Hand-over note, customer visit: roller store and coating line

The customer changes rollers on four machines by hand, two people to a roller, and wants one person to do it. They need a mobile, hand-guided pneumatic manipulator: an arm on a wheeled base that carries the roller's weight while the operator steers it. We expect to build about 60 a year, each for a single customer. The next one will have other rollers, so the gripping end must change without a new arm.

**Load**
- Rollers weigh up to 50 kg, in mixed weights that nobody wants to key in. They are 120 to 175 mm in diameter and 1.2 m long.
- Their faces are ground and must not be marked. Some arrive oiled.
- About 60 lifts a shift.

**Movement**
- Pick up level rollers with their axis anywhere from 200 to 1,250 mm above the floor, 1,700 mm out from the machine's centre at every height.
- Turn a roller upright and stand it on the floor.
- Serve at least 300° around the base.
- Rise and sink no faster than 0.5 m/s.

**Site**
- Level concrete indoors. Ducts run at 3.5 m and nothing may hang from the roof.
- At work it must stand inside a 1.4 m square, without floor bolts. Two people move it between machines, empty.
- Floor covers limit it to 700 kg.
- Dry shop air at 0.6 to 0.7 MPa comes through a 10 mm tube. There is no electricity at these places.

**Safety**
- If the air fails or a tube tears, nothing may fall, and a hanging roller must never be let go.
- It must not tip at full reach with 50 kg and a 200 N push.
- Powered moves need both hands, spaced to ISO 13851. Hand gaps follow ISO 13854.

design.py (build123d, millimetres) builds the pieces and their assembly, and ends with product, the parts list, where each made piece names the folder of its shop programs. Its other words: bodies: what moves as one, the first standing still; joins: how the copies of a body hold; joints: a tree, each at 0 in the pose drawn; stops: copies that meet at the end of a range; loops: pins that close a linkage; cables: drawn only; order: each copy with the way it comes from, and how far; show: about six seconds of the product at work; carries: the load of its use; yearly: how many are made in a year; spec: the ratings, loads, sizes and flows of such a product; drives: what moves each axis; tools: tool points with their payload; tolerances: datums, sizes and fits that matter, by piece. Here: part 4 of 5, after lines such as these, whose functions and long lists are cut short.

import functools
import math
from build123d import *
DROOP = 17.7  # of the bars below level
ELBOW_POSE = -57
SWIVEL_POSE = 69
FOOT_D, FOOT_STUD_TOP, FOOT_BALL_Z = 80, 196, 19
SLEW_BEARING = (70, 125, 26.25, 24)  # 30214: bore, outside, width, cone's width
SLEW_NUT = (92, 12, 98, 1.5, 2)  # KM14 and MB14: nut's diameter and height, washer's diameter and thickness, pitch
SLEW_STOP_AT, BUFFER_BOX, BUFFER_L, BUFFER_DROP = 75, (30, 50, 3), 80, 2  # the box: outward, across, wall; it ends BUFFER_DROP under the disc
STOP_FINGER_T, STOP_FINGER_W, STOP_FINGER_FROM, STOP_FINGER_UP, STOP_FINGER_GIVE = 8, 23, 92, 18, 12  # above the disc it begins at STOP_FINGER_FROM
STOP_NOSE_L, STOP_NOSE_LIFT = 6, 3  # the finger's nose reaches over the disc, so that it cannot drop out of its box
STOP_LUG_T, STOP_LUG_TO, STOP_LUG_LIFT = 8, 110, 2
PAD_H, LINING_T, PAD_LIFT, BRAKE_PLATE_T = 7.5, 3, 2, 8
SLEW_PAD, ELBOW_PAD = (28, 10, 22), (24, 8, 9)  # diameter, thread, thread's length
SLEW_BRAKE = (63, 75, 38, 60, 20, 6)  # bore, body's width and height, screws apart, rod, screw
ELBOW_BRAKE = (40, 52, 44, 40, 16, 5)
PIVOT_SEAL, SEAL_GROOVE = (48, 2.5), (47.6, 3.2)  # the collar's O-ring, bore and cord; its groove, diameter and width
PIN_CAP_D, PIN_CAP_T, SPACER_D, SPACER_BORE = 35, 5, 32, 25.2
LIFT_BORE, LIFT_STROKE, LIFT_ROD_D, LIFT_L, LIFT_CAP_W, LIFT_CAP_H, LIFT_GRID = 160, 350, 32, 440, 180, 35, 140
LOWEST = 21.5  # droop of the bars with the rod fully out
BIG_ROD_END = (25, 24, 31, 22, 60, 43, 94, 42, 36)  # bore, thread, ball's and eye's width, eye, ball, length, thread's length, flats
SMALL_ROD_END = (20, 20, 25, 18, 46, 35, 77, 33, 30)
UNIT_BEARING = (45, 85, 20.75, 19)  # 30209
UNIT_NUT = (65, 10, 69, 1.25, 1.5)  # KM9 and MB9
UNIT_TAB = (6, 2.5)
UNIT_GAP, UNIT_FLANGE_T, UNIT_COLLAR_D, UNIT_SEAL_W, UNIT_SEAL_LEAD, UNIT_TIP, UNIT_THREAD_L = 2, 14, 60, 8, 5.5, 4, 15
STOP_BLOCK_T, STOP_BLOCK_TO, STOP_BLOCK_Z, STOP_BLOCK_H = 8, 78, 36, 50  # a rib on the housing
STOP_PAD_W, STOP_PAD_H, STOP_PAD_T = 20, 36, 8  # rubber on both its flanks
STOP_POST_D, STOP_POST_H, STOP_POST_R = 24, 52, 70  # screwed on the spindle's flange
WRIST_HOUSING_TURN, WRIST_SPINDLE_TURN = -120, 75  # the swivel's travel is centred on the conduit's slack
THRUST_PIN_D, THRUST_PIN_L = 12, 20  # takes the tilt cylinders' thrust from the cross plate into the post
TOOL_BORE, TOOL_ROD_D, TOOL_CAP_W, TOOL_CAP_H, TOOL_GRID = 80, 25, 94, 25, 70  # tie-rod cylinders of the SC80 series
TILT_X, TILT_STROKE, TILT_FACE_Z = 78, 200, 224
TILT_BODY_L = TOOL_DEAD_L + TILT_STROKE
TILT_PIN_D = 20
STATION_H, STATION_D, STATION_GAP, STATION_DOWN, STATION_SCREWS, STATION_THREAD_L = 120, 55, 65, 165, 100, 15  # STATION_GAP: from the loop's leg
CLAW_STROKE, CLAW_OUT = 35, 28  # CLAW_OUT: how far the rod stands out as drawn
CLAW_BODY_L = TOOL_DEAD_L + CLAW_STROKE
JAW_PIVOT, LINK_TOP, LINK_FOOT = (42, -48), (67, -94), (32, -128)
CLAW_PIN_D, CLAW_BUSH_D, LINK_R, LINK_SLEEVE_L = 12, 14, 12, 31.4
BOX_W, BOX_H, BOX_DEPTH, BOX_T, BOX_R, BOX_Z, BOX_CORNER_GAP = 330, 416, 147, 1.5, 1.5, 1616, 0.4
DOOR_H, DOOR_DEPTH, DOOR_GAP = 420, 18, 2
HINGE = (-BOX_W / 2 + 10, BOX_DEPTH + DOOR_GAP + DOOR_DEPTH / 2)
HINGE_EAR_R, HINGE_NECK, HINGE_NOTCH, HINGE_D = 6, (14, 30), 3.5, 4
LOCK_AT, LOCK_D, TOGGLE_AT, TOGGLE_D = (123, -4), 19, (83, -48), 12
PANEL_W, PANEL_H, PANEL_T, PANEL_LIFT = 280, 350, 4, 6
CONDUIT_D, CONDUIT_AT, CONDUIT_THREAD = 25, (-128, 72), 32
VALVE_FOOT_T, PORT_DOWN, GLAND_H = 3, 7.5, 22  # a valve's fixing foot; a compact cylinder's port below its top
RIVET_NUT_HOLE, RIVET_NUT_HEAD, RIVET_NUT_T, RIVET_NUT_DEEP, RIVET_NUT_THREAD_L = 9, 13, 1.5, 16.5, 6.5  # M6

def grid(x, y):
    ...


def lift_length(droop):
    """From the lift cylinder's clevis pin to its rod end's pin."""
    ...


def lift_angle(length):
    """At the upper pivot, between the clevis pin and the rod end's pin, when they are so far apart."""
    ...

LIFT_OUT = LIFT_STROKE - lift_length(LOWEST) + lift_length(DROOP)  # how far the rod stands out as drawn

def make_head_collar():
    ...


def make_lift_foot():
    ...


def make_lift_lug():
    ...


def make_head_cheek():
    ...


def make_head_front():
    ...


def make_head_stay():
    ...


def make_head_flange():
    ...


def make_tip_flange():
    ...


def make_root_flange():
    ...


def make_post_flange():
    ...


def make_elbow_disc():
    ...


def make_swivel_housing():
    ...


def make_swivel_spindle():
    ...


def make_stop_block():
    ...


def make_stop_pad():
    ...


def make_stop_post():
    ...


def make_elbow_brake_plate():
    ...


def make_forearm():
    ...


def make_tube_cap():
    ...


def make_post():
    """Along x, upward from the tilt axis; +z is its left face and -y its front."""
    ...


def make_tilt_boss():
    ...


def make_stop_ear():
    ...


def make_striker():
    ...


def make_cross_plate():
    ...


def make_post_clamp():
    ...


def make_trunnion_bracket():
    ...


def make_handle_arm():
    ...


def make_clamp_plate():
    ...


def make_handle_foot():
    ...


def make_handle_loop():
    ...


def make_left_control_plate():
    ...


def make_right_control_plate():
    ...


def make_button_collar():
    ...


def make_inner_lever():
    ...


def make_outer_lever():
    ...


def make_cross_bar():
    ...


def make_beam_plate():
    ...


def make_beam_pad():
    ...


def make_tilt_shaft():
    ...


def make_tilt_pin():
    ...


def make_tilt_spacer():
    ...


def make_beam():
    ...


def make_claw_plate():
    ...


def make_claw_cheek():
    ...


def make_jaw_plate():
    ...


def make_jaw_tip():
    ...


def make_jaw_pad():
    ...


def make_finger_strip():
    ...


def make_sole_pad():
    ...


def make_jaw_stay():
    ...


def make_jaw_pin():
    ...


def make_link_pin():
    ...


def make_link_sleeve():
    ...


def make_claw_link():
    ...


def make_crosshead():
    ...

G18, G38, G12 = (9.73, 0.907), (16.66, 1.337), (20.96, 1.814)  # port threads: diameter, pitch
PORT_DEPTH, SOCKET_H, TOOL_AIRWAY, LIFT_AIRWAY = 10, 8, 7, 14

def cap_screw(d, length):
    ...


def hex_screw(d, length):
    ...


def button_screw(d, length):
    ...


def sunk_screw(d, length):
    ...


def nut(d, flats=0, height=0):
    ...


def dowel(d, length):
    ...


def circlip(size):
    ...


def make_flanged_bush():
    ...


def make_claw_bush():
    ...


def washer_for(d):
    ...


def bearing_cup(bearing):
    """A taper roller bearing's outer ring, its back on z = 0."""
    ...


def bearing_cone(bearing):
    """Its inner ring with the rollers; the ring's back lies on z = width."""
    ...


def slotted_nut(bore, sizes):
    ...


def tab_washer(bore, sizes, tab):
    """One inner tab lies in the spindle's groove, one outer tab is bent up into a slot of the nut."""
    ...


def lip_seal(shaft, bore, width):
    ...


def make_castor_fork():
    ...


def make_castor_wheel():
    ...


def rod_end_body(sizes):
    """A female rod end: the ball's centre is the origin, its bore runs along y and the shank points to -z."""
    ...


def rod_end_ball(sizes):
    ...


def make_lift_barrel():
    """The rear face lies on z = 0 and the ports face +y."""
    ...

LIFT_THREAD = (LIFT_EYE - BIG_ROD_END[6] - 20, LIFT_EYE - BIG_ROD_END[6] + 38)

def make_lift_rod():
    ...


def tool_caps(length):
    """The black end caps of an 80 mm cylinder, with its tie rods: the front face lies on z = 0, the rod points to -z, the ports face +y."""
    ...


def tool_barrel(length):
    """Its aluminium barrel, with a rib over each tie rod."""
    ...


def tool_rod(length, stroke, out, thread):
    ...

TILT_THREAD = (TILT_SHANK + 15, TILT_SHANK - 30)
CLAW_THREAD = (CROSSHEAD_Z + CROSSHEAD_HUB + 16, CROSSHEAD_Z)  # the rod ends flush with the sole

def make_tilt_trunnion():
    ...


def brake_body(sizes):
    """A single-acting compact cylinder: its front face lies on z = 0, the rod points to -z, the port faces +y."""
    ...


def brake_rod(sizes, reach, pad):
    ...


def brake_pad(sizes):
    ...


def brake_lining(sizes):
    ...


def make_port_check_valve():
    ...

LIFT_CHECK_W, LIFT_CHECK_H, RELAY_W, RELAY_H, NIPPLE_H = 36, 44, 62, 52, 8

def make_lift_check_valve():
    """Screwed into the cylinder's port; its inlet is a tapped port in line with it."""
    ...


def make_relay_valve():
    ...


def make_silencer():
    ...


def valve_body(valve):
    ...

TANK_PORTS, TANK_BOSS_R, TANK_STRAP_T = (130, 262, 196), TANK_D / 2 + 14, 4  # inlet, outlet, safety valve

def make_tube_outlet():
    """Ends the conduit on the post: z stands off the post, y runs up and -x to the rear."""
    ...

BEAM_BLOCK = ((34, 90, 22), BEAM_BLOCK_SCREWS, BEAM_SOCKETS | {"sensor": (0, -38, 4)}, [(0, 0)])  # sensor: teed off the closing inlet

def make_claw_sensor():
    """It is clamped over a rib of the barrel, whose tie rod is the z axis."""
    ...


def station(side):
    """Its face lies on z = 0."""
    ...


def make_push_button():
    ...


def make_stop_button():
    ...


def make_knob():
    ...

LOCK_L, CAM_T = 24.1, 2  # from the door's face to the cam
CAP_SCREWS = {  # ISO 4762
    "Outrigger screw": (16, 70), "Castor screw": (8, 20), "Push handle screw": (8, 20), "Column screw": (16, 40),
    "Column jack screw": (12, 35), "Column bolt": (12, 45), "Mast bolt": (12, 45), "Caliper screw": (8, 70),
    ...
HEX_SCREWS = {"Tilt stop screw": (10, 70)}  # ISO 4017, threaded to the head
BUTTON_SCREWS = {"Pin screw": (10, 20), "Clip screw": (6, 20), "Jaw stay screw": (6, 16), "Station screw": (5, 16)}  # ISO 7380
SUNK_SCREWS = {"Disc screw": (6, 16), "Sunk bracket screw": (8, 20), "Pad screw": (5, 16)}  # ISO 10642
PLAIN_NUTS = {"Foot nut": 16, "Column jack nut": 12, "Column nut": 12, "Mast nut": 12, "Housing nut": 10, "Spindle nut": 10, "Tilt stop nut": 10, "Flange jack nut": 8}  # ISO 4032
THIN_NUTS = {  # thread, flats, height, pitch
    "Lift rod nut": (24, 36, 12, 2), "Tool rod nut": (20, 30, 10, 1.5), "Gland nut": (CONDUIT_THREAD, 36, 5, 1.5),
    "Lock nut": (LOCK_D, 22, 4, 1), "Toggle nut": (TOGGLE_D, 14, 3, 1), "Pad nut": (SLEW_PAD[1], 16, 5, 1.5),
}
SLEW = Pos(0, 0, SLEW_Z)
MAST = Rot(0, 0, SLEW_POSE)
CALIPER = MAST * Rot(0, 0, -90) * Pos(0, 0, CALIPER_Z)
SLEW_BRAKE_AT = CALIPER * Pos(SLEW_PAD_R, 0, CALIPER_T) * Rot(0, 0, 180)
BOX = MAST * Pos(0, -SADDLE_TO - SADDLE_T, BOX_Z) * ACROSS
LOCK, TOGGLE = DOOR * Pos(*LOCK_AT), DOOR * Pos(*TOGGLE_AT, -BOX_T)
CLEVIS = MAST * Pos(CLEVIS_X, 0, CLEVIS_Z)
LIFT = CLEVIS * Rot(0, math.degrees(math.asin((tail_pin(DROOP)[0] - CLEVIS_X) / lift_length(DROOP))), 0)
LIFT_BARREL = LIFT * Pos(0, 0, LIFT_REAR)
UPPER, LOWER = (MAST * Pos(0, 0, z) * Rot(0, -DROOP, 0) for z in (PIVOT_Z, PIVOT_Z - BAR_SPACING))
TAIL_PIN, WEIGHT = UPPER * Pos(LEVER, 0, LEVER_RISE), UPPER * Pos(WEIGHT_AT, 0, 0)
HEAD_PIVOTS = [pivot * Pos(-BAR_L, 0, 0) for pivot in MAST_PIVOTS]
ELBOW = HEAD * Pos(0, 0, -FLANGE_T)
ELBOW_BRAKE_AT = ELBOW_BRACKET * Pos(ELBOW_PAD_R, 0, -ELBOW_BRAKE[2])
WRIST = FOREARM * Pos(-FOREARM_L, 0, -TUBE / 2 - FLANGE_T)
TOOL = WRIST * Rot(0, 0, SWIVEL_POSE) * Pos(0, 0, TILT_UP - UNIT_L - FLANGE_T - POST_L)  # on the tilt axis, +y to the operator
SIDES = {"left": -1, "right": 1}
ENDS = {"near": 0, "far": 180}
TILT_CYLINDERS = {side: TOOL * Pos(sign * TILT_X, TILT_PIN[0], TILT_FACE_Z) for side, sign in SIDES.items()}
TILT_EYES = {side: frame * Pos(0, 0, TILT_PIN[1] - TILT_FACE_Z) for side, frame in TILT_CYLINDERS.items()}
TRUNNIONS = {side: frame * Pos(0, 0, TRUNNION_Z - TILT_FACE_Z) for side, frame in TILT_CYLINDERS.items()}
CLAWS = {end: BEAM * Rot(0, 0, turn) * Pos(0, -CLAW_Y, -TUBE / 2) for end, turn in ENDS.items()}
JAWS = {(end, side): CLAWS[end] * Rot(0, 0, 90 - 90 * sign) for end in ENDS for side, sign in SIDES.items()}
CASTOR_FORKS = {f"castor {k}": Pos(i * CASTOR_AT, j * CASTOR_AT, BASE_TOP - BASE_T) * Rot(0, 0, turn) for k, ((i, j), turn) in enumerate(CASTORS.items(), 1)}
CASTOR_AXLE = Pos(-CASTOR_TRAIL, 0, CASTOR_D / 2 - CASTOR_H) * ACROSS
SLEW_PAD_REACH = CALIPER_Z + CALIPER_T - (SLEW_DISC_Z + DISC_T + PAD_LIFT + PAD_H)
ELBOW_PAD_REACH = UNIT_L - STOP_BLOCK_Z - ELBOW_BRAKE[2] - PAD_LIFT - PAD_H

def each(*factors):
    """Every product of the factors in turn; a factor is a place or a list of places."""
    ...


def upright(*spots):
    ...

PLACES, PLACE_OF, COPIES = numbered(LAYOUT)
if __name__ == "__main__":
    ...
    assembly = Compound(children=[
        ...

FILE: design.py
        *[place * button_screw(*BUTTON_SCREWS["Clip screw"]) for place in PLACES["Clip screw"]],  # Clip screw
        *[place * make_lift_foot() for place in PLACES["Lift foot"]],  # Lift foot
        *[place * make_lift_lug() for place in PLACES["Lift lug"]],  # Lift lug
        *[place * make_flanged_bush() for place in PLACES["Flanged bush"]],  # Flanged bush
        *[place * make_lift_barrel() for place in PLACES["Lift barrel"]],  # Lift barrel
        *[place * cap_screw(*CAP_SCREWS["Lift foot screw"]) for place in PLACES["Lift foot screw"]],  # Lift foot screw
        *[place * make_lift_check_valve() for place in PLACES["Lift check valve"]],  # Lift check valve
        *[place * make_relay_valve() for place in PLACES["Relay valve"]],  # Relay valve
        *[place * make_silencer() for place in PLACES["Silencer"]],  # Silencer
        *[place * make_lift_rod() for place in PLACES["Lift rod"]],  # Lift rod
        *[place * rod_end_body(BIG_ROD_END) for place in PLACES["Lift rod end"]],  # Lift rod end
        *[place * nut(*THIN_NUTS["Lift rod nut"][:3]) for place in PLACES["Lift rod nut"]],  # Lift rod nut
        *[place * make_head_flange() for place in PLACES["Head flange"]],  # Head flange
        *[place * make_head_cheek() for place in PLACES["Head cheek"]],  # Head cheek
        *[place * make_head_front() for place in PLACES["Head front"]],  # Head front
        *[place * make_elbow_brake_plate() for place in PLACES["Elbow brake plate"]],  # Elbow brake plate
        *[place * brake_body(ELBOW_BRAKE) for place in PLACES["Elbow brake body"]],  # Elbow brake body
        *[place * cap_screw(*CAP_SCREWS["Elbow brake screw"]) for place in PLACES["Elbow brake screw"]],  # Elbow brake screw
        *[place * make_head_stay() for place in PLACES["Head stay"]],  # Head stay
        *[place * make_head_collar() for place in PLACES["Head collar"]],  # Head collar
        *[place * make_swivel_housing() for place in PLACES["Swivel housing"]],  # Swivel housing
        *[place * bearing_cup(UNIT_BEARING) for place in PLACES["Swivel bearing cup"]],  # Swivel bearing cup
        *[place * lip_seal(UNIT_COLLAR_D, UNIT_BEARING[1], UNIT_SEAL_W) for place in PLACES["Swivel seal"]],  # Swivel seal
        *[place * make_stop_block() for place in PLACES["Stop block"]],  # Stop block
        *[place * make_stop_pad() for place in PLACES["Stop pad"]],  # Stop pad
        *[place * cap_screw(*CAP_SCREWS["Housing bolt"]) for place in PLACES["Housing bolt"]],  # Housing bolt
        *[place * nut(PLAIN_NUTS["Housing nut"]) for place in PLACES["Housing nut"]],  # Housing nut
        *[place * brake_rod(ELBOW_BRAKE, ELBOW_PAD_REACH, ELBOW_PAD) for place in PLACES["Elbow brake rod"]],  # Elbow brake rod
        *[place * brake_pad(ELBOW_PAD) for place in PLACES["Elbow pad"]],  # Elbow pad
        *[place * brake_lining(ELBOW_PAD) for place in PLACES["Elbow lining"]],  # Elbow lining
        *[place * make_swivel_spindle() for place in PLACES["Swivel spindle"]],  # Swivel spindle
        *[place * bearing_cone(UNIT_BEARING) for place in PLACES["Swivel bearing cone"]],  # Swivel bearing cone
        *[place * tab_washer(UNIT_BEARING[0], UNIT_NUT, UNIT_TAB) for place in PLACES["Swivel tab washer"]],  # Swivel tab washer
        *[place * slotted_nut(UNIT_BEARING[0], UNIT_NUT) for place in PLACES["Swivel lock nut"]],  # Swivel lock nut
        *[place * make_stop_post() for place in PLACES["Stop post"]],  # Stop post
        *[place * cap_screw(*CAP_SCREWS["Stop post screw"]) for place in PLACES["Stop post screw"]],  # Stop post screw
        *[place * make_elbow_disc() for place in PLACES["Elbow disc"]],  # Elbow disc
        *[place * make_root_flange() for place in PLACES["Root flange"]],  # Root flange
        *[place * make_forearm() for place in PLACES["Forearm"]],  # Forearm
        *[place * make_tube_cap() for place in PLACES["Tube cap"]],  # Tube cap
        *[place * make_tip_flange() for place in PLACES["Tip flange"]],  # Tip flange
        *[place * cap_screw(*CAP_SCREWS["Root screw"]) for place in PLACES["Root screw"]],  # Root screw
        *[place * washer_for(10) for place in PLACES["Washer"]],  # Washer
        *[place * cap_screw(*CAP_SCREWS["Tip screw"]) for place in PLACES["Tip screw"]],  # Tip screw
        *[place * cap_screw(*CAP_SCREWS["Flange jack screw"]) for place in PLACES["Flange jack screw"]],  # Flange jack screw
        *[place * nut(PLAIN_NUTS["Flange jack nut"]) for place in PLACES["Flange jack nut"]],  # Flange jack nut
        *[place * cap_screw(*CAP_SCREWS["Elbow bolt"]) for place in PLACES["Elbow bolt"]],  # Elbow bolt
        *[place * nut(PLAIN_NUTS["Spindle nut"]) for place in PLACES["Spindle nut"]],  # Spindle nut
        *[place * make_post_flange() for place in PLACES["Post flange"]],  # Post flange
        *[place * make_post() for place in PLACES["Post"]],  # Post
        *[place * make_tilt_boss() for place in PLACES["Tilt boss"]],  # Tilt boss
        *[place * make_handle_arm() for place in PLACES["Handle arm"]],  # Handle arm
        *[place * make_stop_ear() for place in PLACES["Stop ear"]],  # Stop ear
        *[place * hex_screw(*HEX_SCREWS["Tilt stop screw"]) for place in PLACES["Tilt stop screw"]],  # Tilt stop screw
        *[place * nut(PLAIN_NUTS["Tilt stop nut"]) for place in PLACES["Tilt stop nut"]],  # Tilt stop nut
        *[place * make_cross_plate() for place in PLACES["Cross plate"]],  # Cross plate
        *[place * dowel(THRUST_PIN_D, THRUST_PIN_L) for place in PLACES["Thrust pin"]],  # Thrust pin
        *[place * make_trunnion_bracket() for place in PLACES["Trunnion bracket"]],  # Trunnion bracket
        *[place * cap_screw(*CAP_SCREWS["Bracket screw"]) for place in PLACES["Bracket screw"]],  # Bracket screw
        *[place * sunk_screw(*SUNK_SCREWS["Sunk bracket screw"]) for place in PLACES["Sunk bracket screw"]],  # Sunk bracket screw
        *[place * make_post_clamp() for place in PLACES["Post clamp"]],  # Post clamp
        *[place * cap_screw(*CAP_SCREWS["Post clamp screw"]) for place in PLACES["Post clamp screw"]],  # Post clamp screw
        *[place * make_tube_outlet() for place in PLACES["Tube outlet"]],  # Tube outlet
        *[place * cap_screw(*CAP_SCREWS["Block screw"]) for place in PLACES["Block screw"]],  # Block screw
        *[place * cap_screw(*CAP_SCREWS["Post bolt"]) for place in PLACES["Post bolt"]],  # Post bolt
        *[place * make_clamp_plate() for place in PLACES["Clamp plate"]],  # Clamp plate
        *[place * cap_screw(*CAP_SCREWS["Clamp screw"]) for place in PLACES["Clamp screw"]],  # Clamp screw
        *[place * make_handle_foot() for place in PLACES["Handle foot"]],  # Handle foot
        *[place * make_handle_loop() for place in PLACES["Handle loop"]],  # Handle loop
        *[place * make_left_control_plate() for place in PLACES["Left control plate"]],  # Left control plate
        *[place * make_right_control_plate() for place in PLACES["Right control plate"]],  # Right control plate
        *[place * make_button_collar() for place in PLACES["Button collar"]],  # Button collar
        *[place * station("left") for place in PLACES["Left station"]],  # Left station
        *[place * station("right") for place in PLACES["Right station"]],  # Right station
        *[place * make_push_button() for place in PLACES["Push button"]],  # Push button
        *[place * make_knob() for place in PLACES["Brake knob"]],  # Brake knob
        *[place * make_stop_button() for place in PLACES["Stop button"]],  # Stop button
        *[place * make_knob() for place in PLACES["Control knob"]],  # Control knob
        *[place * button_screw(*BUTTON_SCREWS["Station screw"]) for place in PLACES["Station screw"]],  # Station screw
        *[place * tool_caps(TILT_BODY_L) for place in PLACES["Tilt cylinder caps"]],  # Tilt cylinder caps
        *[place * tool_barrel(TILT_BODY_L) for place in PLACES["Tilt cylinder barrel"]],  # Tilt cylinder barrel
        *[place * make_tilt_trunnion() for place in PLACES["Tilt trunnion"]],  # Tilt trunnion
        *[place * make_port_check_valve() for place in PLACES["Port check valve"]],  # Port check valve
        *[place * tool_rod(TILT_BODY_L, TILT_STROKE, 0, TILT_THREAD) for place in PLACES["Tilt rod"]],  # Tilt rod
        *[place * rod_end_body(SMALL_ROD_END) for place in PLACES["Tilt rod end"]],  # Tilt rod end
        *[place * nut(*THIN_NUTS["Tool rod nut"][:3]) for place in PLACES["Tool rod nut"]],  # Tool rod nut
        *[place * make_cross_bar() for place in PLACES["Cross bar"]],  # Cross bar
        *[place * make_striker() for place in PLACES["Striker"]],  # Striker
        *[place * make_inner_lever() for place in PLACES["Inner lever"]],  # Inner lever
        *[place * make_outer_lever() for place in PLACES["Outer lever"]],  # Outer lever
        *[place * make_beam_plate() for place in PLACES["Beam plate"]],  # Beam plate
        *[place * make_beam_pad() for place in PLACES["Beam pad"]],  # Beam pad
        *[place * cap_screw(*CAP_SCREWS["Beam screw"]) for place in PLACES["Beam screw"]],  # Beam screw
        *[place * rod_end_ball(SMALL_ROD_END) for place in PLACES["Tilt rod end ball"]],  # Tilt rod end ball
        *[place * make_tilt_spacer() for place in PLACES["Tilt spacer"]],  # Tilt spacer
        *[place * make_beam() for place in PLACES["Beam"]],  # Beam
        *[place * valve_body(BEAM_BLOCK) for place in PLACES["Beam manifold"]],  # Beam manifold
        *[place * make_tilt_shaft() for place in PLACES["Tilt shaft"]],  # Tilt shaft
        *[place * make_tilt_pin() for place in PLACES["Tilt pin"]],  # Tilt pin
        *[place * circlip(TILT_PIN_D) for place in PLACES["Tilt circlip"]],  # Tilt circlip
        *[place * make_claw_plate() for place in PLACES["Claw plate"]],  # Claw plate
        *[place * make_claw_cheek() for place in PLACES["Claw cheek"]],  # Claw cheek
        *[place * make_claw_bush() for place in PLACES["Claw bush"]],  # Claw bush
        *[place * tool_caps(CLAW_BODY_L) for place in PLACES["Claw cylinder caps"]],  # Claw cylinder caps
        *[place * tool_barrel(CLAW_BODY_L) for place in PLACES["Claw cylinder barrel"]],  # Claw cylinder barrel
        *[place * cap_screw(*CAP_SCREWS["Claw cylinder screw"]) for place in PLACES["Claw cylinder screw"]],  # Claw cylinder screw
        *[place * tool_rod(CLAW_BODY_L, CLAW_STROKE, CLAW_OUT, CLAW_THREAD) for place in PLACES["Claw rod"]],  # Claw rod
        *[place * make_crosshead() for place in PLACES["Crosshead"]],  # Crosshead
        *[place * make_sole_pad() for place in PLACES["Sole pad"]],  # Sole pad
        *[place * make_link_pin() for place in PLACES["Link pin"]],  # Link pin
        *[place * circlip(CLAW_PIN_D) for place in PLACES["Claw circlip"]],  # Claw circlip
        *[place * make_claw_sensor() for place in PLACES["Claw sensor"]],  # Claw sensor
        *[place * make_jaw_plate() for place in PLACES["Jaw plate"]],  # Jaw plate
        *[place * make_jaw_tip() for place in PLACES["Jaw tip"]],  # Jaw tip
        *[place * make_jaw_pad() for place in PLACES["Jaw pad"]],  # Jaw pad
        *[place * make_finger_strip() for place in PLACES["Finger strip"]],  # Finger strip
        *[place * sunk_screw(*SUNK_SCREWS["Pad screw"]) for place in PLACES["Pad screw"]],  # Pad screw
        *[place * make_link_sleeve() for place in PLACES["Link sleeve"]],  # Link sleeve
        *[place * make_jaw_stay() for place in PLACES["Jaw stay"]],  # Jaw stay
        *[place * button_screw(*BUTTON_SCREWS["Jaw stay screw"]) for place in PLACES["Jaw stay screw"]],  # Jaw stay screw
        *[place * make_jaw_pin() for place in PLACES["Jaw pin"]],  # Jaw pin
        *[place * make_claw_link() for place in PLACES["Claw link"]],  # Claw link
        *[place * make_castor_fork() for place in PLACES["Castor fork"]],  # Castor fork
        *[place * make_castor_wheel() for place in PLACES["Castor wheel"]],  # Castor wheel
    ])


# The product

YELLOW, GREY, BLACK, ZINC, AMBER = "#f2c400 paint", "#dcd9cc paint", "black paint", "zinc steel", "#c9a65a plastic"
S235, S355, C45, CRMO, STAINLESS = "mild steel S235", "structural steel S355", "steel C45", "alloy steel 42CrMo4", "stainless steel 304"
MADE = {
    (S235, YELLOW): (
        "Base plate", "Outrigger", "Push handle", "Push handle pad", "Column foot", "Column pipe", "Column gusset", "Column flange", "Slew flange",
        "Mast pipe", "Mast plate", "Mast cheek", "Mast stay", "Shelf", "Shelf gusset", "Shelf lug", "Saddle", "Box plate", "Tank plate",
        "Caliper plate", "Caliper block", "Caliper jaw", "Buffer box", "Tail stay", "Lift foot", "Lift lug", "Head flange", "Head cheek",
        "Head front", "Head stay", "Elbow brake plate", "Root flange", "Tip flange", "Post flange", "Tube cap", "Cross plate",
        "Post clamp", "Clamp plate", "Handle foot", "Inner lever", "Outer lever", "Beam plate", "Beam pad", "Striker",
        "Claw plate", "Claw cheek", "Jaw plate", "Jaw tip", "Button collar"),
    (S355, YELLOW): (
        "Slew housing", "Mast foot", "Upper bar", "Lower bar", "Bar boss", "Tail plate", "Swivel housing", "Forearm", "Post", "Tilt boss",
        "Handle arm", "Cross bar", "Beam", "Stop lug", "Stop block", "Stop ear", "Handle loop", "Left control plate", "Right control plate"),
    (C45, YELLOW): ("Swivel spindle",),
    (S235, BLACK): ("Trunnion bracket",),
    (S235, ZINC): (
        "Weight", "Pin cap", "Bearing sleeve", "Mast collar", "Head collar", "Tail spacer", "Tilt spacer", "Jaw stay", "Link sleeve",
        "Claw link", "Valve panel"),
    (C45, ZINC): ("Crosshead", "Stop post"),
    ("wear steel 450 HB", YELLOW): ("Stop finger",),
    (CRMO, "blackened steel"): ("Slew spindle", "Mast pin", "Head pin", "Tail pin", "Tilt shaft", "Tilt pin", "Jaw pin", "Link pin"),
    (STAINLESS, "stainless steel"): ("Slew disc", "Elbow disc"),
    ("steel DC01", GREY): ("Control box", "Box door", "Lock keeper"),
    ("TPU", AMBER): ("Jaw pad",),
    ("rubber NBR", AMBER): ("Finger strip", "Sole pad"),
    ("rubber NBR", "black rubber"): ("Stop pad", "Slew buffer"),
}


def bought(name, material, finish, grams, *threads, **more):
    return {"bought": name, "material": material, "finish": finish, "grams": grams, **({"threads": list(threads)} if threads else {}), **more}


def male(d, pitch, z0, z1):
    return {"male": True, "d": d, "pitch": pitch, "from": [0, 0, z0], "to": [0, 0, z1]}


def female(d, pitch, z0, z1, x=0, y=0):
    return {"male": False, "d": d, "pitch": pitch, "from": [x, y, z0], "to": [x, y, z1]}


def port(thread, face, z, depth=PORT_DEPTH):
    """A tapped port in the +y face."""
    return {"male": False, "d": thread[0], "pitch": thread[1], "from": [0, face, z], "to": [0, face - depth, z]}


def tool_cap_threads(length):
    return [port(G38, TOOL_CAP_W / 2, z) for z in (TOOL_CAP_H / 2, length - TOOL_CAP_H / 2)] + [female(10, 1.5, 0, 17, x, y) for x, y in grid(TOOL_GRID, TOOL_GRID)]


CASTOR = "swivel plate castor, polyurethane on aluminium wheel 100 x 40, holes 80 x 60, 350 kg"
FOOT = "swivel levelling foot M16 x 160, base 80, 20 kN"
LIFT_CYLINDER = "low-friction tie-rod air cylinder, 160 bore x 350 stroke, cushioned, made to order 440 long with a 32 rod, 1 MPa"
TILT_CYLINDER = "tie-rod air cylinder SC80 x 200 with mid trunnion, cushioned, 1 MPa"
CLAW_CYLINDER = "tie-rod air cylinder SC80 x 35 with magnetic piston and extended rod, 1 MPa"
SLEW_CYLINDER = "compact air cylinder, single-acting, 63 bore x 5 stroke, with extended rod"
ELBOW_CYLINDER = "compact air cylinder, single-acting, 40 bore x 5 stroke, with extended rod"
SLEW_SHOE, ELBOW_SHOE = (f"rubber-faced steel pressure pad {d} x {PAD_H}, stud M{thread} x {length}" for d, thread, length in (SLEW_PAD, ELBOW_PAD))
SLEW_ROLLERS, UNIT_ROLLERS = "taper roller bearing 30214, 70 x 125 x 26.25", "taper roller bearing 30209, 45 x 85 x 20.75"
PIVOT_ROLLERS = "taper roller bearing 30205, 25 x 52 x 16.25"
BIG_EYE, SMALL_EYE = "piston rod eye SI25, M24 x 2, 68 kN", "piston rod eye SI20, M20 x 1.5, 42 kN"
FILTER_SET = "filter-regulator with mist separator and check valve, 1 MPa, 10 mm push-in"
LEFT_STATION = "pneumatic control station with three 3/2 valves: latching mushroom stop button, two-position knob, spring-return button"
RIGHT_STATION = "pneumatic control station with two spring-centred three-position knobs on 5/3 valves"
CAM_LOCK = "cabinet cam lock M19, 25 long"
PAINTED_OVER = ("Stay screw", "Tail stay screw")
ALU, BRASS = "aluminium 6061-T6", "brass C360"
BOUGHT = {
    "Castor plate": bought(CASTOR, "steel", ZINC, 390),
    "Castor fork": bought(CASTOR, "steel", "blackened steel", 505),
    "Castor wheel": bought(CASTOR, "TPU", "#1f3340 plastic", 450),
    "Foot stud": bought(FOOT, "steel", ZINC, 290, male(16, 2, 78, FOOT_STUD_TOP)),
    "Foot base": bought(FOOT, "steel", ZINC, 480),
    "Slew bearing cup": bought(SLEW_ROLLERS, "bearing steel 100Cr6", "steel", 412),
    "Slew bearing cone": bought(SLEW_ROLLERS, "bearing steel 100Cr6", "steel", 838),
    "Swivel bearing cup": bought(UNIT_ROLLERS, "bearing steel 100Cr6", "steel", 160),
    "Swivel bearing cone": bought(UNIT_ROLLERS, "bearing steel 100Cr6", "steel", 320),
    "Pivot bearing cup": bought(PIVOT_ROLLERS, "bearing steel 100Cr6", "steel", 50),
    "Pivot bearing cone": bought(PIVOT_ROLLERS, "bearing steel 100Cr6", "steel", 100),
    "Slew seal": bought("rotary shaft seal 90 x 125 x 12", "rubber NBR", "black rubber", 70),
    "Swivel seal": bought("rotary shaft seal 60 x 85 x 8", "rubber NBR", "black rubber", 27),
    "Slew lock nut": bought("bearing lock nut KM14, M70 x 2", "steel", "steel", 240, female(SLEW_BEARING[0], SLEW_NUT[4], 0, SLEW_NUT[1])),
    "Slew tab washer": bought("tab washer MB14", "steel", "steel", 33),
    "Swivel lock nut": bought("bearing lock nut KM9, M45 x 1.5", "steel", "steel", 120, female(UNIT_BEARING[0], UNIT_NUT[4], 0, UNIT_NUT[1])),
    "Swivel tab washer": bought("tab washer MB9", "steel", "steel", 15),
    "Thrust pin": {"bought": f"ISO2338 {THRUST_PIN_D}x{THRUST_PIN_L}"},
    "Washer": {"bought": "ISO7089 M10"},
    "Outrigger washer": {"bought": "ISO7089 M16", "finish": "blackened steel"},
    "Rivet nut": bought("blind rivet nut M6, flat head, sheet 3-5.5, steel", "steel", ZINC, 4.7, female(6, 1, RIVET_NUT_THREAD_L - RIVET_NUT_DEEP, -RIVET_NUT_DEEP)),
    "Grease nipple": bought("ball-head grease nipple M6", "steel", ZINC, 3, male(6, 1, -5.5, 0)),
    "Flanged bush": bought("flanged composite bush 25 x 28 x 16.5, flange 35", "steel", "bronze", 19),
    "Claw bush": bought("wrapped composite bush 12 x 14 x 10", "steel", "bronze", 3),
    "Tilt circlip": bought("shaft circlip DIN 471 20 x 1.2, groove 19 x 1.3", "spring steel", "blackened steel", 1.3, flexible=True),
    "Claw circlip": bought("shaft circlip DIN 471 12 x 1, groove 11.5 x 1.1", "spring steel", "blackened steel", 0.5, flexible=True),
    "Weight nut": {"bought": "ISO7040 M20"},
    "Lift barrel": bought(LIFT_CYLINDER, ALU, "aluminium", 11500, *[port(G12, LIFT_CAP_W / 2, z) for z in (LIFT_CAP_H / 2, LIFT_L - LIFT_CAP_H / 2)],
                          *[female(16, 2, 0, 24, x, y) for x, y in grid(LIFT_GRID, LIFT_GRID)]),
    "Lift rod": bought(LIFT_CYLINDER, C45, "chrome", 5600, male(BIG_ROD_END[1], 2, *LIFT_THREAD)),
    "Lift rod end": bought(BIG_EYE, "steel", ZINC, 581, female(BIG_ROD_END[1], 2, -BIG_ROD_END[6], BIG_ROD_END[7] - BIG_ROD_END[6])),
    "Lift rod end ball": bought(BIG_EYE, "bearing steel 100Cr6", "steel", 169),
    "Tilt cylinder caps": bought(TILT_CYLINDER, ALU, BLACK, 1500, *tool_cap_threads(TILT_BODY_L)),
    "Tilt cylinder barrel": bought(TILT_CYLINDER, ALU, "aluminium", 1100),
    "Tilt trunnion": bought(TILT_CYLINDER, "steel", BLACK, 1200),
    "Tilt rod": bought(TILT_CYLINDER, C45, "chrome", 1600, male(20, 1.5, *TILT_THREAD)),
    "Tilt rod end": bought(SMALL_EYE, "steel", ZINC, 310, female(SMALL_ROD_END[1], 1.5, -SMALL_ROD_END[6], SMALL_ROD_END[7] - SMALL_ROD_END[6])),
    "Tilt rod end ball": bought(SMALL_EYE, "bearing steel 100Cr6", "steel", 85),
    "Claw cylinder caps": bought(CLAW_CYLINDER, ALU, BLACK, 1200, *tool_cap_threads(CLAW_BODY_L)),
    "Claw cylinder barrel": bought(CLAW_CYLINDER, ALU, "aluminium", 350),
    "Claw rod": bought(CLAW_CYLINDER, C45, "chrome", 1150, male(20, 1.5, *CLAW_THREAD)),
    "Slew brake body": bought(SLEW_CYLINDER, ALU, "aluminium", 430, port(G18, SLEW_BRAKE[1] / 2, SLEW_BRAKE[2] - PORT_DOWN, 6)),
    "Slew brake rod": bought(SLEW_CYLINDER, C45, "chrome", 190, female(SLEW_PAD[1], 1.5, -SLEW_PAD_REACH, SLEW_PAD[2] + 2 - SLEW_PAD_REACH)),
    "Elbow brake body": bought(ELBOW_CYLINDER, ALU, "aluminium", 250, port(G18, ELBOW_BRAKE[1] / 2, ELBOW_BRAKE[2] - PORT_DOWN, 6)),
    "Elbow brake rod": bought(ELBOW_CYLINDER, C45, "chrome", 85, female(ELBOW_PAD[1], 1.25, -ELBOW_PAD_REACH, ELBOW_PAD[2] + 2 - ELBOW_PAD_REACH)),
    "Slew pad": bought(SLEW_SHOE, "steel", ZINC, 34, male(SLEW_PAD[1], 1.5, 0, SLEW_PAD[2])),
    "Slew lining": bought(SLEW_SHOE, "rubber NBR", "black rubber", 2.3),
    "Elbow pad": bought(ELBOW_SHOE, "steel", ZINC, 19, male(ELBOW_PAD[1], 1.25, 0, ELBOW_PAD[2])),
    "Elbow lining": bought(ELBOW_SHOE, "rubber NBR", "black rubber", 1.7),
    "Brake fitting": bought("push-in swivel elbow G1/8, 4 mm tube", BRASS, "black plastic", 9, male(*G18, -5, 0)),
    "Port check valve": bought("swivel flow control with pilot-operated check valve G3/8, 6 mm tube, 4 mm pilot and branch", BRASS, "black plastic", 95, male(*G38, -5, 0)),
    "Tank fitting": bought("push-in swivel elbow G1/2, 10 mm tube", BRASS, "black plastic", 48, male(*G12, -5, 0)),
    "Shut-off valve": bought("lockable 3/2 shut-off and exhaust hand valve G1/2, 10 mm tube", ALU, "#c0281e plastic", 180, male(*G12, -5, 0)),
    "Lift check valve": bought("pilot-operated check valve G1/2, male and female, 4 mm pilot", BRASS, "nickel", 280, male(*G12, -8, 0),
                               female(*G12, LIFT_CHECK_H, LIFT_CHECK_H - PORT_DEPTH)),
    "Relay valve": bought("air-piloted precision relay regulator 1:1, G1/2, 2000 l/min, with non-return inlet, and throttles on inlet and exhaust",
                          ALU, "aluminium", 640, male(*G12, -8, 0)),
    "Silencer": bought("sintered silencer G1/2", BRASS, "brass", 45, male(*G12, -8, 0)),
    "Air tank": bought("air receiver 5 litres, 1 MPa, with drain", "steel", YELLOW, 4800,
                       *[{"male": False, "d": G12[0], "pitch": G12[1], "from": [TANK_BOSS_R, 0, z], "to": [TANK_BOSS_R - PORT_DEPTH, 0, z]} for z in TANK_PORTS]),
    "Safety valve": bought("safety relief valve G1/2, set to 0.8 MPa", BRASS, "brass", 110, male(*G12, -8, 0)),
    "Filter heads": bought(FILTER_SET, ALU, BLACK, 520),
    "Filter bowl": bought(FILTER_SET, "PC", "#9aa3a0 plastic", 70),
    "Bowl guard": bought(FILTER_SET, ALU, "aluminium", 30),
    "Precision regulator": bought("precision pressure regulator 0.01 to 0.8 MPa with gauge", ALU, "aluminium", 330),
    "Pilot tank": bought("pilot air reservoir 0.2 litre with a relief valve sealed at 0.31 MPa, 4 mm push-in", ALU, "aluminium", 260),
    "Shuttle valve": bought("shuttle valve, 4 mm push-in", ALU, "aluminium", 40),
    "Dump valve": bought("3/2 dump valve, normally shut, air pilot, 10 mm push-in, with two 4 mm branches on its inlet", ALU, "aluminium", 320),
    "Manifold": bought("air manifold, six push-in ports", ALU, "aluminium", 180),
    "Selector valve": bought("3/2 universal poppet valve, air pilot, spring return with an off-delay of 0 to 5 s, 4 mm push-in", ALU, "aluminium", 180),
    "Lift valve": bought("3/3 poppet valve, shut in the middle, two air pilots with branches, fill and vent needles, 4 mm push-in", ALU, "aluminium", 200),
    "Tilt valve": bought("5/3 valve, vented in the middle, spring-centred, two air pilots, 6 mm push-in", ALU, "aluminium", 200),
    "Claw valve": bought("5/2 memory valve, two air pilots, 6 mm push-in, with a 4 mm branch", ALU, "aluminium", 190),
    "Delay valve": bought("3/2 on-delay valve, 0 to 5 s, 4 mm push-in", ALU, "aluminium", 170),
    "Interlock valve": bought("3/2 precision pressure sequence valve, normally open, settable 0.05 to 0.6 MPa, 4 mm push-in", ALU, "aluminium", 200),
    "Bypass valve": bought("3/2 poppet valve, normally open, air pilot with a branch, spring return, 4 mm push-in", ALU, "aluminium", 70),
    "Trip valve": bought("3/2 pressure sequence valve, normally shut, settable 0.1 to 0.7 MPa, 4 mm push-in", ALU, "aluminium", 200),
    "Brake valve": bought("3/2 valve, normally open, air pilot, twin outlet, 4 mm push-in", ALU, "aluminium", 170),
    "Claw sensor": bought("3/2 magnetic pneumatic cylinder switch, normally shut, with clip for an 80 bore barrel, 4 mm push-in", "PA6", "black plastic", 25),
    "Beam manifold": bought("twin air manifold, 6 mm push-in, with a 4 mm branch", ALU, "aluminium", 150),
    "Tube outlet": bought("multi-tube end block for 25 mm conduit, twelve cores, with tees", "PA6", "black plastic", 90),
    "Toggle valve": bought("3/2 toggle valve, 4 mm push-in", BRASS, "nickel", 60, male(TOGGLE_D, 1, 0, 10)),
    **{name: bought(unit, "ABS", "#f2c400 plastic", grams, *[female(5, 0.8, 0, -STATION_THREAD_L, 0, end * STATION_SCREWS / 2) for end in (-1, 1)])
       for name, unit, grams in (("Left station", LEFT_STATION, 480), ("Right station", RIGHT_STATION, 300))},
    "Stop button": bought(LEFT_STATION, "ABS", "#c0281e plastic", 22),
    "Push button": bought(LEFT_STATION, "ABS", "black plastic", 8),
    "Brake knob": bought(LEFT_STATION, "ABS", "black plastic", 8),
    "Control knob": bought(RIGHT_STATION, "ABS", "black plastic", 8),
    "Conduit gland": bought("conduit gland M32 for 25 mm conduit", "PA6", "black plastic", 22, male(CONDUIT_THREAD, 1.5, -10, 0)),
    "Conduit clip": bought("rubber-lined clip for 25 mm conduit, M6", "steel", "black rubber", 18),
    "Grommet": bought("open grommet for a 16 mm hole", "rubber EPDM", "black rubber", 2),
    "Pivot seal": {"bought": f"ORING {PIVOT_SEAL[0]}x{PIVOT_SEAL[1]}"},
    "Panel spacer": bought(f"spacer sleeve 8.4 x 16 x {PANEL_LIFT}", ALU, "aluminium", 2.4),
    "Hinge rivet": {"bought": f"RIVET {HINGE_D}x{BOX_T + (DOOR_H - BOX_H) / 2}"},
    "Lock body": bought(CAM_LOCK, "zinc", "chrome", 70, male(LOCK_D, 1, -20, 0)),
    "Lock plug": bought(CAM_LOCK, "zinc", "chrome", 22, female(4, 0.7, -LOCK_L, 9 - LOCK_L)),
    "Lock cam": bought(CAM_LOCK, "steel", ZINC, 10),
    **{name: {"bought": f"ISO4762 M{d}x{length}", "finish": YELLOW if name in PAINTED_OVER else "blackened steel"} for name, (d, length) in CAP_SCREWS.items()},
    **{name: {"bought": f"ISO4017 M{d}x{length}", "finish": "blackened steel"} for name, (d, length) in HEX_SCREWS.items()},
    **{name: {"bought": f"ISO7380 M{d}x{length}", "finish": ZINC} for name, (d, length) in BUTTON_SCREWS.items()},
    **{name: {"bought": f"ISO10642 M{d}x{length}"} for name, (d, length) in SUNK_SCREWS.items()},
    **{name: {"bought": f"ISO4032 M{d}", "finish": YELLOW if name in PAINTED_OVER else "blackened steel"} for name, d in PLAIN_NUTS.items()},
    **{name: bought(f"thin nut M{d} x {pitch}, {flats} across flats", "steel", ZINC, round(0.00785 * high * (0.866 * flats**2 - 0.7 * d**2), 1), female(d, pitch, 0, high))
       for name, (d, flats, high, pitch) in THIN_NUTS.items()},
}


def of(part, *names):
    """The copies of those pieces in that part."""
    return [copy for name in names for copy in COPIES[part, name]]


def every(*names):
    return [f"{name}-{k + 1}" for name in names for k in range(len(PLACES[name]))]


def at(frame, *point):
    return [round(v, 3) for v in (frame * Pos(*(point or (0, 0, 0)))).position]


def way(frame, *vector):
    """A direction of that frame."""
    return [round(v, 6) + 0 for v in ((frame * Pos(*vector)).position - frame.position).normalized()]


def bodies():
    found = {}
    for (part, _), copies in COPIES.items():
        found.setdefault(part.split("/")[0], []).extend(copies)
    return found


def joined(kind, many, few):
    """Shares the first copies out evenly among the second."""
    return [[copy, few[k * len(few) // len(many)], kind] for k, copy in enumerate(many)]


def joins():
    def join(kind, part, *pairs):
        return [j for many, few in pairs for j in joined(kind, of(part, many), of(part, few))]

    found = join("weld", "base", ("Push handle pad", "Push handle"), ("Column pipe", "Column foot"), ("Column gusset", "Column foot"), ("Column gusset", "Column pipe"))
    found += [["Mast plate-1", "Mast pipe-1", "weld"]]
    found += join("weld", "base", ("Column flange", "Column pipe"), ("Slew flange", "Slew housing"), ("Buffer box", "Slew housing"))
    found += join("glue", "base", ("Slew buffer", "Stop finger"), ("Slew buffer", "Buffer box"))
    found += join("press", "base", ("Slew bearing cup", "Slew housing"), ("Slew seal", "Slew housing"))
    found += join("press", "mast", ("Slew spindle", "Mast foot"))  # the spindle is chilled and shrunk in
    found += join("weld", "mast", *[(name, "Mast pipe") for name in ("Mast foot", "Shelf", "Shelf gusset", "Saddle", "Caliper plate", "Stop lug")])
    found += join("weld", "mast", ("Shelf gusset", "Shelf"), ("Shelf lug", "Shelf"), ("Stop lug", "Caliper plate"))
    found += joined("weld", every("Saddle"), every("Box plate", "Tank plate")) + joined("weld", every("Mast cheek"), ["Mast plate-2"])
    found += join("weld", "mast/box", ("Lock keeper", "Control box"))
    for part, bar_name in (("upper bar", "Upper bar"), ("lower bar", "Lower bar")):
        found += join("weld", part, ("Bar boss", bar_name)) + join("press", part, ("Pivot bearing cup", "Bar boss"))
    found += join("weld", "upper bar", ("Tail plate", "Upper bar"))
    found += join("weld", "lift barrel", ("Lift lug", "Lift foot")) + joined("press", of("lift barrel", "Flanged bush"), every("Lift lug"))
    found += join("weld", "head", ("Head cheek", "Head flange"), ("Head front", "Head flange"), ("Head cheek", "Head front"))
    found += join("weld", "head", ("Elbow brake plate", "Stop block"), ("Elbow brake plate", "Swivel housing"))
    for case in ("head", "forearm"):
        found += join("weld", case, ("Stop block", "Swivel housing")) + join("glue", case, ("Stop pad", "Stop block"))
        found += join("press", case, ("Swivel bearing cup", "Swivel housing"), ("Swivel seal", "Swivel housing"))
    found += join("weld", "forearm", *[(name, "Forearm") for name in ("Root flange", "Tip flange", "Tube cap")])
    found += join("weld", "post", *[(name, "Post") for name in ("Post flange", "Tilt boss", "Handle arm", "Stop ear")])
    found += joined("weld", of("post", "Tube cap"), every("Post", "Handle arm"))
    found += joined("press", of("post", "Flanged bush"), 2 * every("Tilt boss") + every("Trunnion bracket"))
    found += join("press", "post", ("Thrust pin", "Cross plate"))
    for part, tube_name in (("lower bar", "Lower bar"), ("forearm", "Forearm"), ("post", "Post")):
        found += join("crimp", part, ("Rivet nut", tube_name))
    found += join("weld", "post/handle", ("Handle loop", "Handle foot"), ("Left control plate", "Handle loop"), ("Right control plate", "Handle loop"), ("Button collar", "Left control plate"))
    found += join("weld", "tilt frame", ("Inner lever", "Cross bar"), ("Outer lever", "Cross bar"), ("Beam plate", "Cross bar"), ("Striker", "Cross bar"))
    found += join("weld", "tilt frame", ("Outer lever", "Beam plate"), ("Tube cap", "Beam"), ("Beam pad", "Beam"))
    for end in ENDS:
        part = f"tilt frame/{end}"
        found += join("weld", part, ("Claw cheek", "Claw plate"))
        found += joined("press", of(part, "Claw bush"), of(part, "Claw cheek")[::-1] + of(part, "Claw cheek"))
        found += join("snap", f"{end} claw rod", ("Claw circlip", "Link pin")) + join("glue", f"{end} claw rod", ("Sole pad", "Crosshead"))
    for end, side in JAWS:
        found += join("weld", f"{end} {side} jaw", ("Jaw plate", "Jaw tip")) + join("snap", f"{end} {side} jaw", ("Claw circlip", "Jaw pin"))
        found += join("glue", f"{end} {side} jaw", ("Finger strip", "Jaw plate"))
        found += joined("press", of(f"{end} {side} link", "Claw bush"), 2 * of(f"{end} {side} link", "Claw link"))
    found += joined("clamp", every("Claw sensor"), of("tilt frame/near", "Claw cylinder barrel"))
    return found + join("snap", "tilt frame", ("Tilt circlip", "Tilt pin"))


# Motion

X, Y, Z = (1, 0, 0), (0, 1, 0), (0, 0, 1)
HIGHEST = lift_angle(lift_length(LOWEST)) - lift_angle(lift_length(LOWEST) - LIFT_STROKE) - LOWEST  # rise of the bars with the rod fully in
SLEW_TURN = 180 - math.degrees(math.atan2(STOP_FINGER_T / 2, STOP_FINGER_FROM) + math.asin(STOP_LUG_T / 2 / math.hypot(STOP_FINGER_T / 2, STOP_FINGER_FROM)))
UNIT_TURN = 180 - math.degrees(math.asin(((STOP_POST_D + STOP_BLOCK_T) / 2 + STOP_PAD_T) / STOP_POST_R))
SWIVEL_OFF = SWIVEL_POSE + WRIST_SPINDLE_TURN - WRIST_HOUSING_TURN - 360  # from the middle of its turn
TRAVEL = {
    "slew": (-SLEW_TURN, SLEW_TURN),
    "lift": (DROOP - LOWEST, DROOP + HIGHEST),
    "elbow": (-UNIT_TURN - ELBOW_POSE, UNIT_TURN - ELBOW_POSE),
    "swivel": (-UNIT_TURN - SWIVEL_OFF, UNIT_TURN - SWIVEL_OFF),
    "tilt": (0, 90),
    "claw": (-CLAW_OUT, CLAW_STROKE - CLAW_OUT),
    "door": (0, 104),
}


def joint(kind, name, on_body, moves, frame, axis, travel=None, **more):
    limits = {"range": [round(v, 2) for v in travel]} if travel else {}
    return {"name": name, "type": kind, "on": on_body, "moves": moves, "at": at(frame), "axis": way(frame, *axis), **limits, **more}


def loop(first, second, frame, axis):
    return {"between": [first, second], "at": at(frame), "axis": way(frame, *axis)}

def joints():
    down = (0, 0, -1)
    found = [  # slew, elbow and swivel are turned by hand; "after" lifts the tool clear of the base and the floor, and turns it to pass the mast
        joint("hinge", "slew", "base", "mast", SLEW, Z, TRAVEL["slew"], after={"lift": 20}),
        joint("hinge", "lift", "mast", "upper bar", UPPER, Y, TRAVEL["lift"]),
        joint("hinge", "lower bar", "mast", "lower bar", LOWER, Y),
        joint("hinge", "head", "upper bar", "head", HEAD_PIVOTS[0], Y),
        joint("hinge", "lift clevis", "mast", "lift barrel", CLEVIS, Y),
        joint("slide", "lift rod", "lift barrel", "lift rod", LIFT_BARREL, Z, (-LIFT_OUT, LIFT_STROKE - LIFT_OUT)),
        joint("hinge", "elbow", "head", "forearm", ELBOW, Z, TRAVEL["elbow"], after={"lift": 18, "swivel": 10}),
        joint("hinge", "swivel", "forearm", "post", WRIST, Z, TRAVEL["swivel"]),
        joint("hinge", "tilt", "post", "tilt frame", TOOL, (-1, 0, 0), TRAVEL["tilt"], after={"lift": 20}),
        joint("slide", "slew brake", "mast", "slew brake", SLEW_BRAKE_AT, down, (0, PAD_LIFT)),
        joint("slide", "elbow brake", "head", "elbow brake", ELBOW_BRAKE_AT, down, (0, PAD_LIFT)),
        joint("hinge", "door", "mast", "door", BOX * upright(HINGE)[0], (0, -1, 0), TRAVEL["door"], after={"lock": 90}),
        joint("hinge", "lock", "door", "lock", LOCK, Z),  # a quarter turn, stopped inside the lock
    ]
    for side in SIDES:
        found.append(joint("hinge", f"{side} trunnion", "post", f"{side} tilt barrel", TRUNNIONS[side], X))
        found.append(joint("slide", f"{side} tilt rod", f"{side} tilt barrel", f"{side} tilt rod", TILT_CYLINDERS[side], down, (0, TILT_STROKE)))
    for end in ENDS:
        found.append(joint("slide", f"{end} claw", "tilt frame", f"{end} claw rod", CLAWS[end], down, TRAVEL["claw"]))
    for (end, side), frame in JAWS.items():
        pivot, foot = each(frame, upright(JAW_PIVOT, LINK_FOOT))
        found.append(joint("hinge", f"{end} {side} jaw", "tilt frame", f"{end} {side} jaw", pivot, Y))
        found.append(joint("hinge", f"{end} {side} link", f"{end} claw rod", f"{end} {side} link", foot, Y))
    for name, frame in CASTOR_FORKS.items():
        found.append(joint("hinge", f"{name} swivel", "base", f"{name} fork", frame, Z))
        found.append(joint("hinge", f"{name} wheel", f"{name} fork", f"{name} wheel", frame * CASTOR_AXLE, Z))
    return found


def loops():
    found = [loop("lower bar", "head", HEAD_PIVOTS[1], Y), loop("lift rod", "upper bar", TAIL_PIN, Y)]
    found += [loop(f"{side} tilt rod", "tilt frame", TILT_EYES[side], X) for side in SIDES]
    return found + [loop(f"{end} {side} link", f"{end} {side} jaw", frame * upright(LINK_TOP)[0], Y) for (end, side), frame in JAWS.items()]


def stops():
    def stop(name, values, *between):
        return [{"joint": name, "at": round(value, 2), "between": list(between)} for value in values]

    found = stop("slew", TRAVEL["slew"], "Stop lug-1", "Stop finger-1") + stop("lift", TRAVEL["lift"], "Lift rod-1", "Lift barrel-1")
    for name, case, core in (("elbow", "head", "forearm"), ("swivel", "forearm", "post")):
        for value, pad in zip(TRAVEL[name], of(case, "Stop pad")[::-1]):
            found += stop(name, [value], *of(core, "Stop post"), pad)
    found += stop("tilt", TRAVEL["tilt"][:1], "Tilt rod-1", "Tilt cylinder caps-1") + stop("tilt", TRAVEL["tilt"][1:], "Striker-1", "Tilt stop screw-1")
    for end in ENDS:
        found += stop(f"{end} claw", TRAVEL["claw"], *of(f"{end} claw rod", "Claw rod"), *of(f"tilt frame/{end}", "Claw cylinder caps"))
    for name in ("Slew", "Elbow"):
        part = f"{name.lower()} brake"
        found += stop(part, [0], f"{name} brake rod-1", f"{name} brake body-1") + stop(part, [PAD_LIFT], *of(part, f"{name} lining"), f"{name} disc-1")
    return found + stop("door", TRAVEL["door"][1:], "Box door-1", "Control box-1")


# Order of assembly


def put(copies, travel, side=Z):
    """Steps that bring the copies in; side is where each comes from, in its own frame."""
    steps = {}
    for copy in copies:
        steps.setdefault(tuple(round(v, 4) + 0 for v in way(PLACE_OF[copy], *side)), []).append(copy)
    return [{"put": names, "from": list(key), "travel": travel} for key, names in steps.items()]


def singly(copies, travel, side=Z):
    return [one for copy in copies for one in put([copy], travel, side)]


def bring(copies, travel, frame=Location(), side=Z):
    """One step; side is a direction of the frame."""
    return [{"put": copies, "from": way(frame, *side), "travel": travel}]


def first(copies):
    return [{"put": copies}]


def group(name, steps, travel, frame=Location(), side=Z):
    """Built aside, then brought in as one."""
    return [{"group": name, "steps": steps}] + bring([f"@{name}"], travel, frame, side)


def screw_in(copies):
    """Each screw comes along its shank."""
    steps = []
    for name in dict.fromkeys(copy.rsplit("-", 1)[0] for copy in copies):
        length = (CAP_SCREWS | HEX_SCREWS | BUTTON_SCREWS | SUNK_SCREWS)[name][1]
        steps += put([copy for copy in copies if copy.startswith(name + "-")], length + 1)
    return steps


def screw_in_from_outside(copies, middle):
    """Each screw comes in from the side, toward the middle of its pattern, and then along its shank."""
    steps = []
    for copy in copies:
        place, length = PLACE_OF[copy], CAP_SCREWS[copy.rsplit("-", 1)[0]][1]
        x, y, _ = place.position - middle.position
        steps.append({"put": [copy], "path": [[(length + 1) * v for v in way(place, *Z)], [120 * v for v in way(Location(), x, y, 0)]]})
    return steps


def lay_from_outside(copies, middle):
    """Each nut slides in from the side, toward the middle of its pattern, and waits there for its bolt."""
    return [one for copy in copies for one in bring([copy], 40, side=(*tuple(PLACE_OF[copy].position - middle.position)[:2], 0))]


def clip_on(part):
    return put(of(part, "Rivet nut"), 20) + put(of(part, "Conduit clip"), 10) + screw_in(of(part, "Clip screw"))


def pin_up(pins, caps, screws, travel):
    return put(pins, travel) + put(caps, PIN_CAP_T) + screw_in(screws)


DOWNWARD, BACK, FRONT = (0, 0, -1), (-1, 0, 0), (0, -1, 0)


def base_order():
    steps = first(every("Base plate"))
    for k, name in enumerate(CASTOR_FORKS):
        steps += bring([every("Castor plate")[k]] + of(f"{name} fork", "Castor fork") + of(f"{name} wheel", "Castor wheel"), 20, side=DOWNWARD)
        steps += screw_in_from_outside(every("Castor screw")[4 * k:4 * k + 4], CASTOR_FORKS[name])
    steps += put(every("Outrigger"), 20) + put(every("Outrigger washer"), 5) + screw_in(every("Outrigger screw"))
    for k, (stud, base, lock_nut) in enumerate(zip(every("Foot stud"), every("Foot base"), every("Foot nut")), 1):
        steps += group(f"foot {k}", first([stud, base]) + bring([lock_nut], 65), 50, side=DOWNWARD)
    steps += group("push handle", first(every("Push handle")) + put(every("Push handle pad"), 20, DOWNWARD), 20) + screw_in(every("Push handle screw"))
    column = first(every("Column foot")) + put(every("Column pipe"), 20) + put(every("Column gusset"), 20, (1, 1, 0)) + put(every("Column flange"), 20)
    return steps + group("column", column, 20) + screw_in(every("Column screw")) + put(every("Column jack nut"), 15) + screw_in(every("Column jack screw"))


def mast_order():
    """The mast is set into its bearings on the bench, and goes onto the column with them."""
    mast = first(every("Mast pipe")) + put(every("Mast foot"), 80, DOWNWARD) + put(["Mast plate-1"], 20)
    mast += put(every("Shelf", "Saddle", "Caliper plate"), 70, X) + put(every("Stop lug"), 70, X) + put(every("Shelf gusset"), 20, (1, -1, 0)) + put(every("Shelf lug"), 20, Y)
    mast += put(every("Box plate"), 20) + put(every("Tank plate"), 20, DOWNWARD) + put(every("Slew spindle"), 85, DOWNWARD)
    upper_cone, lower_cone = every("Slew bearing cone")
    unit = first(every("Slew housing")) + put(every("Slew flange"), 25, DOWNWARD) + put(every("Buffer box"), 20)
    unit += put(every("Slew bearing cup") + [upper_cone], 45) + put(every("Slew seal"), 15) + put(of("base", "Grease nipple"), 10)
    unit += group("slew stop", first(every("Stop finger")) + singly(every("Slew buffer"), 20, X), BUFFER_L + 5)
    under_nose = [[length * v for v in way(SLEW * Rot(0, 0, SLEW_STOP_AT), *side)] for length, side in ((STOP_NOSE_LIFT - 0.5, Z), (STOP_NOSE_L - 1, X), (30, Z))]
    unit += screw_in_from_outside(every("Column bolt"), SLEW) + [{"put": every("Slew disc"), "path": under_nose}] + screw_in(every("Disc screw"))
    unit += group("mast", mast, 200) + put([lower_cone], 50) + put(every("Slew tab washer"), 25) + put(every("Slew lock nut"), 25)
    steps = group("slew unit", unit, 35) + singly(every("Column nut"), 20)
    jaw = first(every("Caliper jaw")) + bring(of("mast", "Slew pad", "Slew lining"), 25) + put(every("Pad nut"), 10)
    steps += put(every("Caliper block"), 30, X) + group("caliper jaw", jaw, 20, side=DOWNWARD) + screw_in(every("Caliper screw"))
    steps += bring(of("slew brake", "Slew pad", "Slew lining"), 60, CALIPER, Y) + put(every("Slew brake body", "Slew brake rod"), 40)
    steps += screw_in(every("Slew brake screw")) + put(of("mast", "Brake fitting"), 10)
    cheeks = first(["Mast plate-2"]) + put(every("Mast cheek"), 20, Y)
    return steps + group("cheeks", cheeks, 20) + screw_in(every("Mast bolt")) + singly(every("Mast nut"), 20)


def arm_order():
    steps = []
    for k, (part, name) in ((1, ("lower bar", "Lower bar")), (0, ("upper bar", "Upper bar"))):
        cones, collars, seals = (
            [copy for body in ("mast", "head") for copy in of(body, ring_name.format(body.title()))[2 * k:2 * k + 2]]
            for ring_name in ("Pivot bearing cone", "{} collar", "Pivot seal"))
        bar_steps = first(every(name)) + put(of(part, "Bar boss"), 80)
        bar_steps += put(every("Tail plate"), 20, X) if part == "upper bar" else clip_on(part)
        bar_steps += put([of(body, "Bearing sleeve")[k] for body in ("mast", "head")], 55) + put(cones + of(part, "Pivot bearing cup"), 25)
        for collar, seal in zip(collars, seals):  # the O-ring holds the collar in until the pin is through
            bar_steps += group(collar.lower(), first([collar]) + put([seal], 8, DOWNWARD), 10, PLACE_OF[collar])
        steps += group(part, bar_steps, 450)
    steps += pin_up(every("Mast pin"), of("mast", "Pin cap")[:4], of("mast", "Pin screw")[:4], 125)
    steps += bring(every("Mast stay"), 45) + screw_in(of("mast", "Stay screw"))
    head = first(every("Head flange")) + put(every("Head cheek"), 20, Y) + put(every("Head front"), 20, DOWNWARD)
    steps += group("head", head, 160, UPPER, BACK)
    steps += bring(every("Head stay"), 120, UPPER, X) + screw_in(of("head", "Stay screw"))
    steps += pin_up(of("head", "Head pin"), of("head", "Pin cap"), of("head", "Pin screw"), 105)
    cylinder = first(every("Lift foot")) + put(every("Lift lug"), 20, Y) + put(of("lift barrel", "Flanged bush"), 20)
    cylinder += put(every("Lift barrel", "Lift rod"), 20) + screw_in(every("Lift foot screw")) + put(every("Lift check valve", "Silencer"), 12)
    cylinder += put(every("Relay valve"), 12)
    cylinder += bring(every("Lift rod nut"), 55, LIFT) + bring(every("Lift rod end", "Lift rod end ball"), 45, LIFT)
    steps += group("lift cylinder", cylinder, 260, MAST, X) + bring(every("Tail spacer"), 60, UPPER)
    steps += pin_up(of("mast", "Head pin"), of("mast", "Pin cap")[4:], of("mast", "Pin screw")[4:], 105)
    steps += pin_up(every("Tail pin"), of("upper bar", "Pin cap"), of("upper bar", "Pin screw"), 70)
    return steps + bring(every("Tail stay"), 60, UPPER) + screw_in(every("Tail stay screw"))
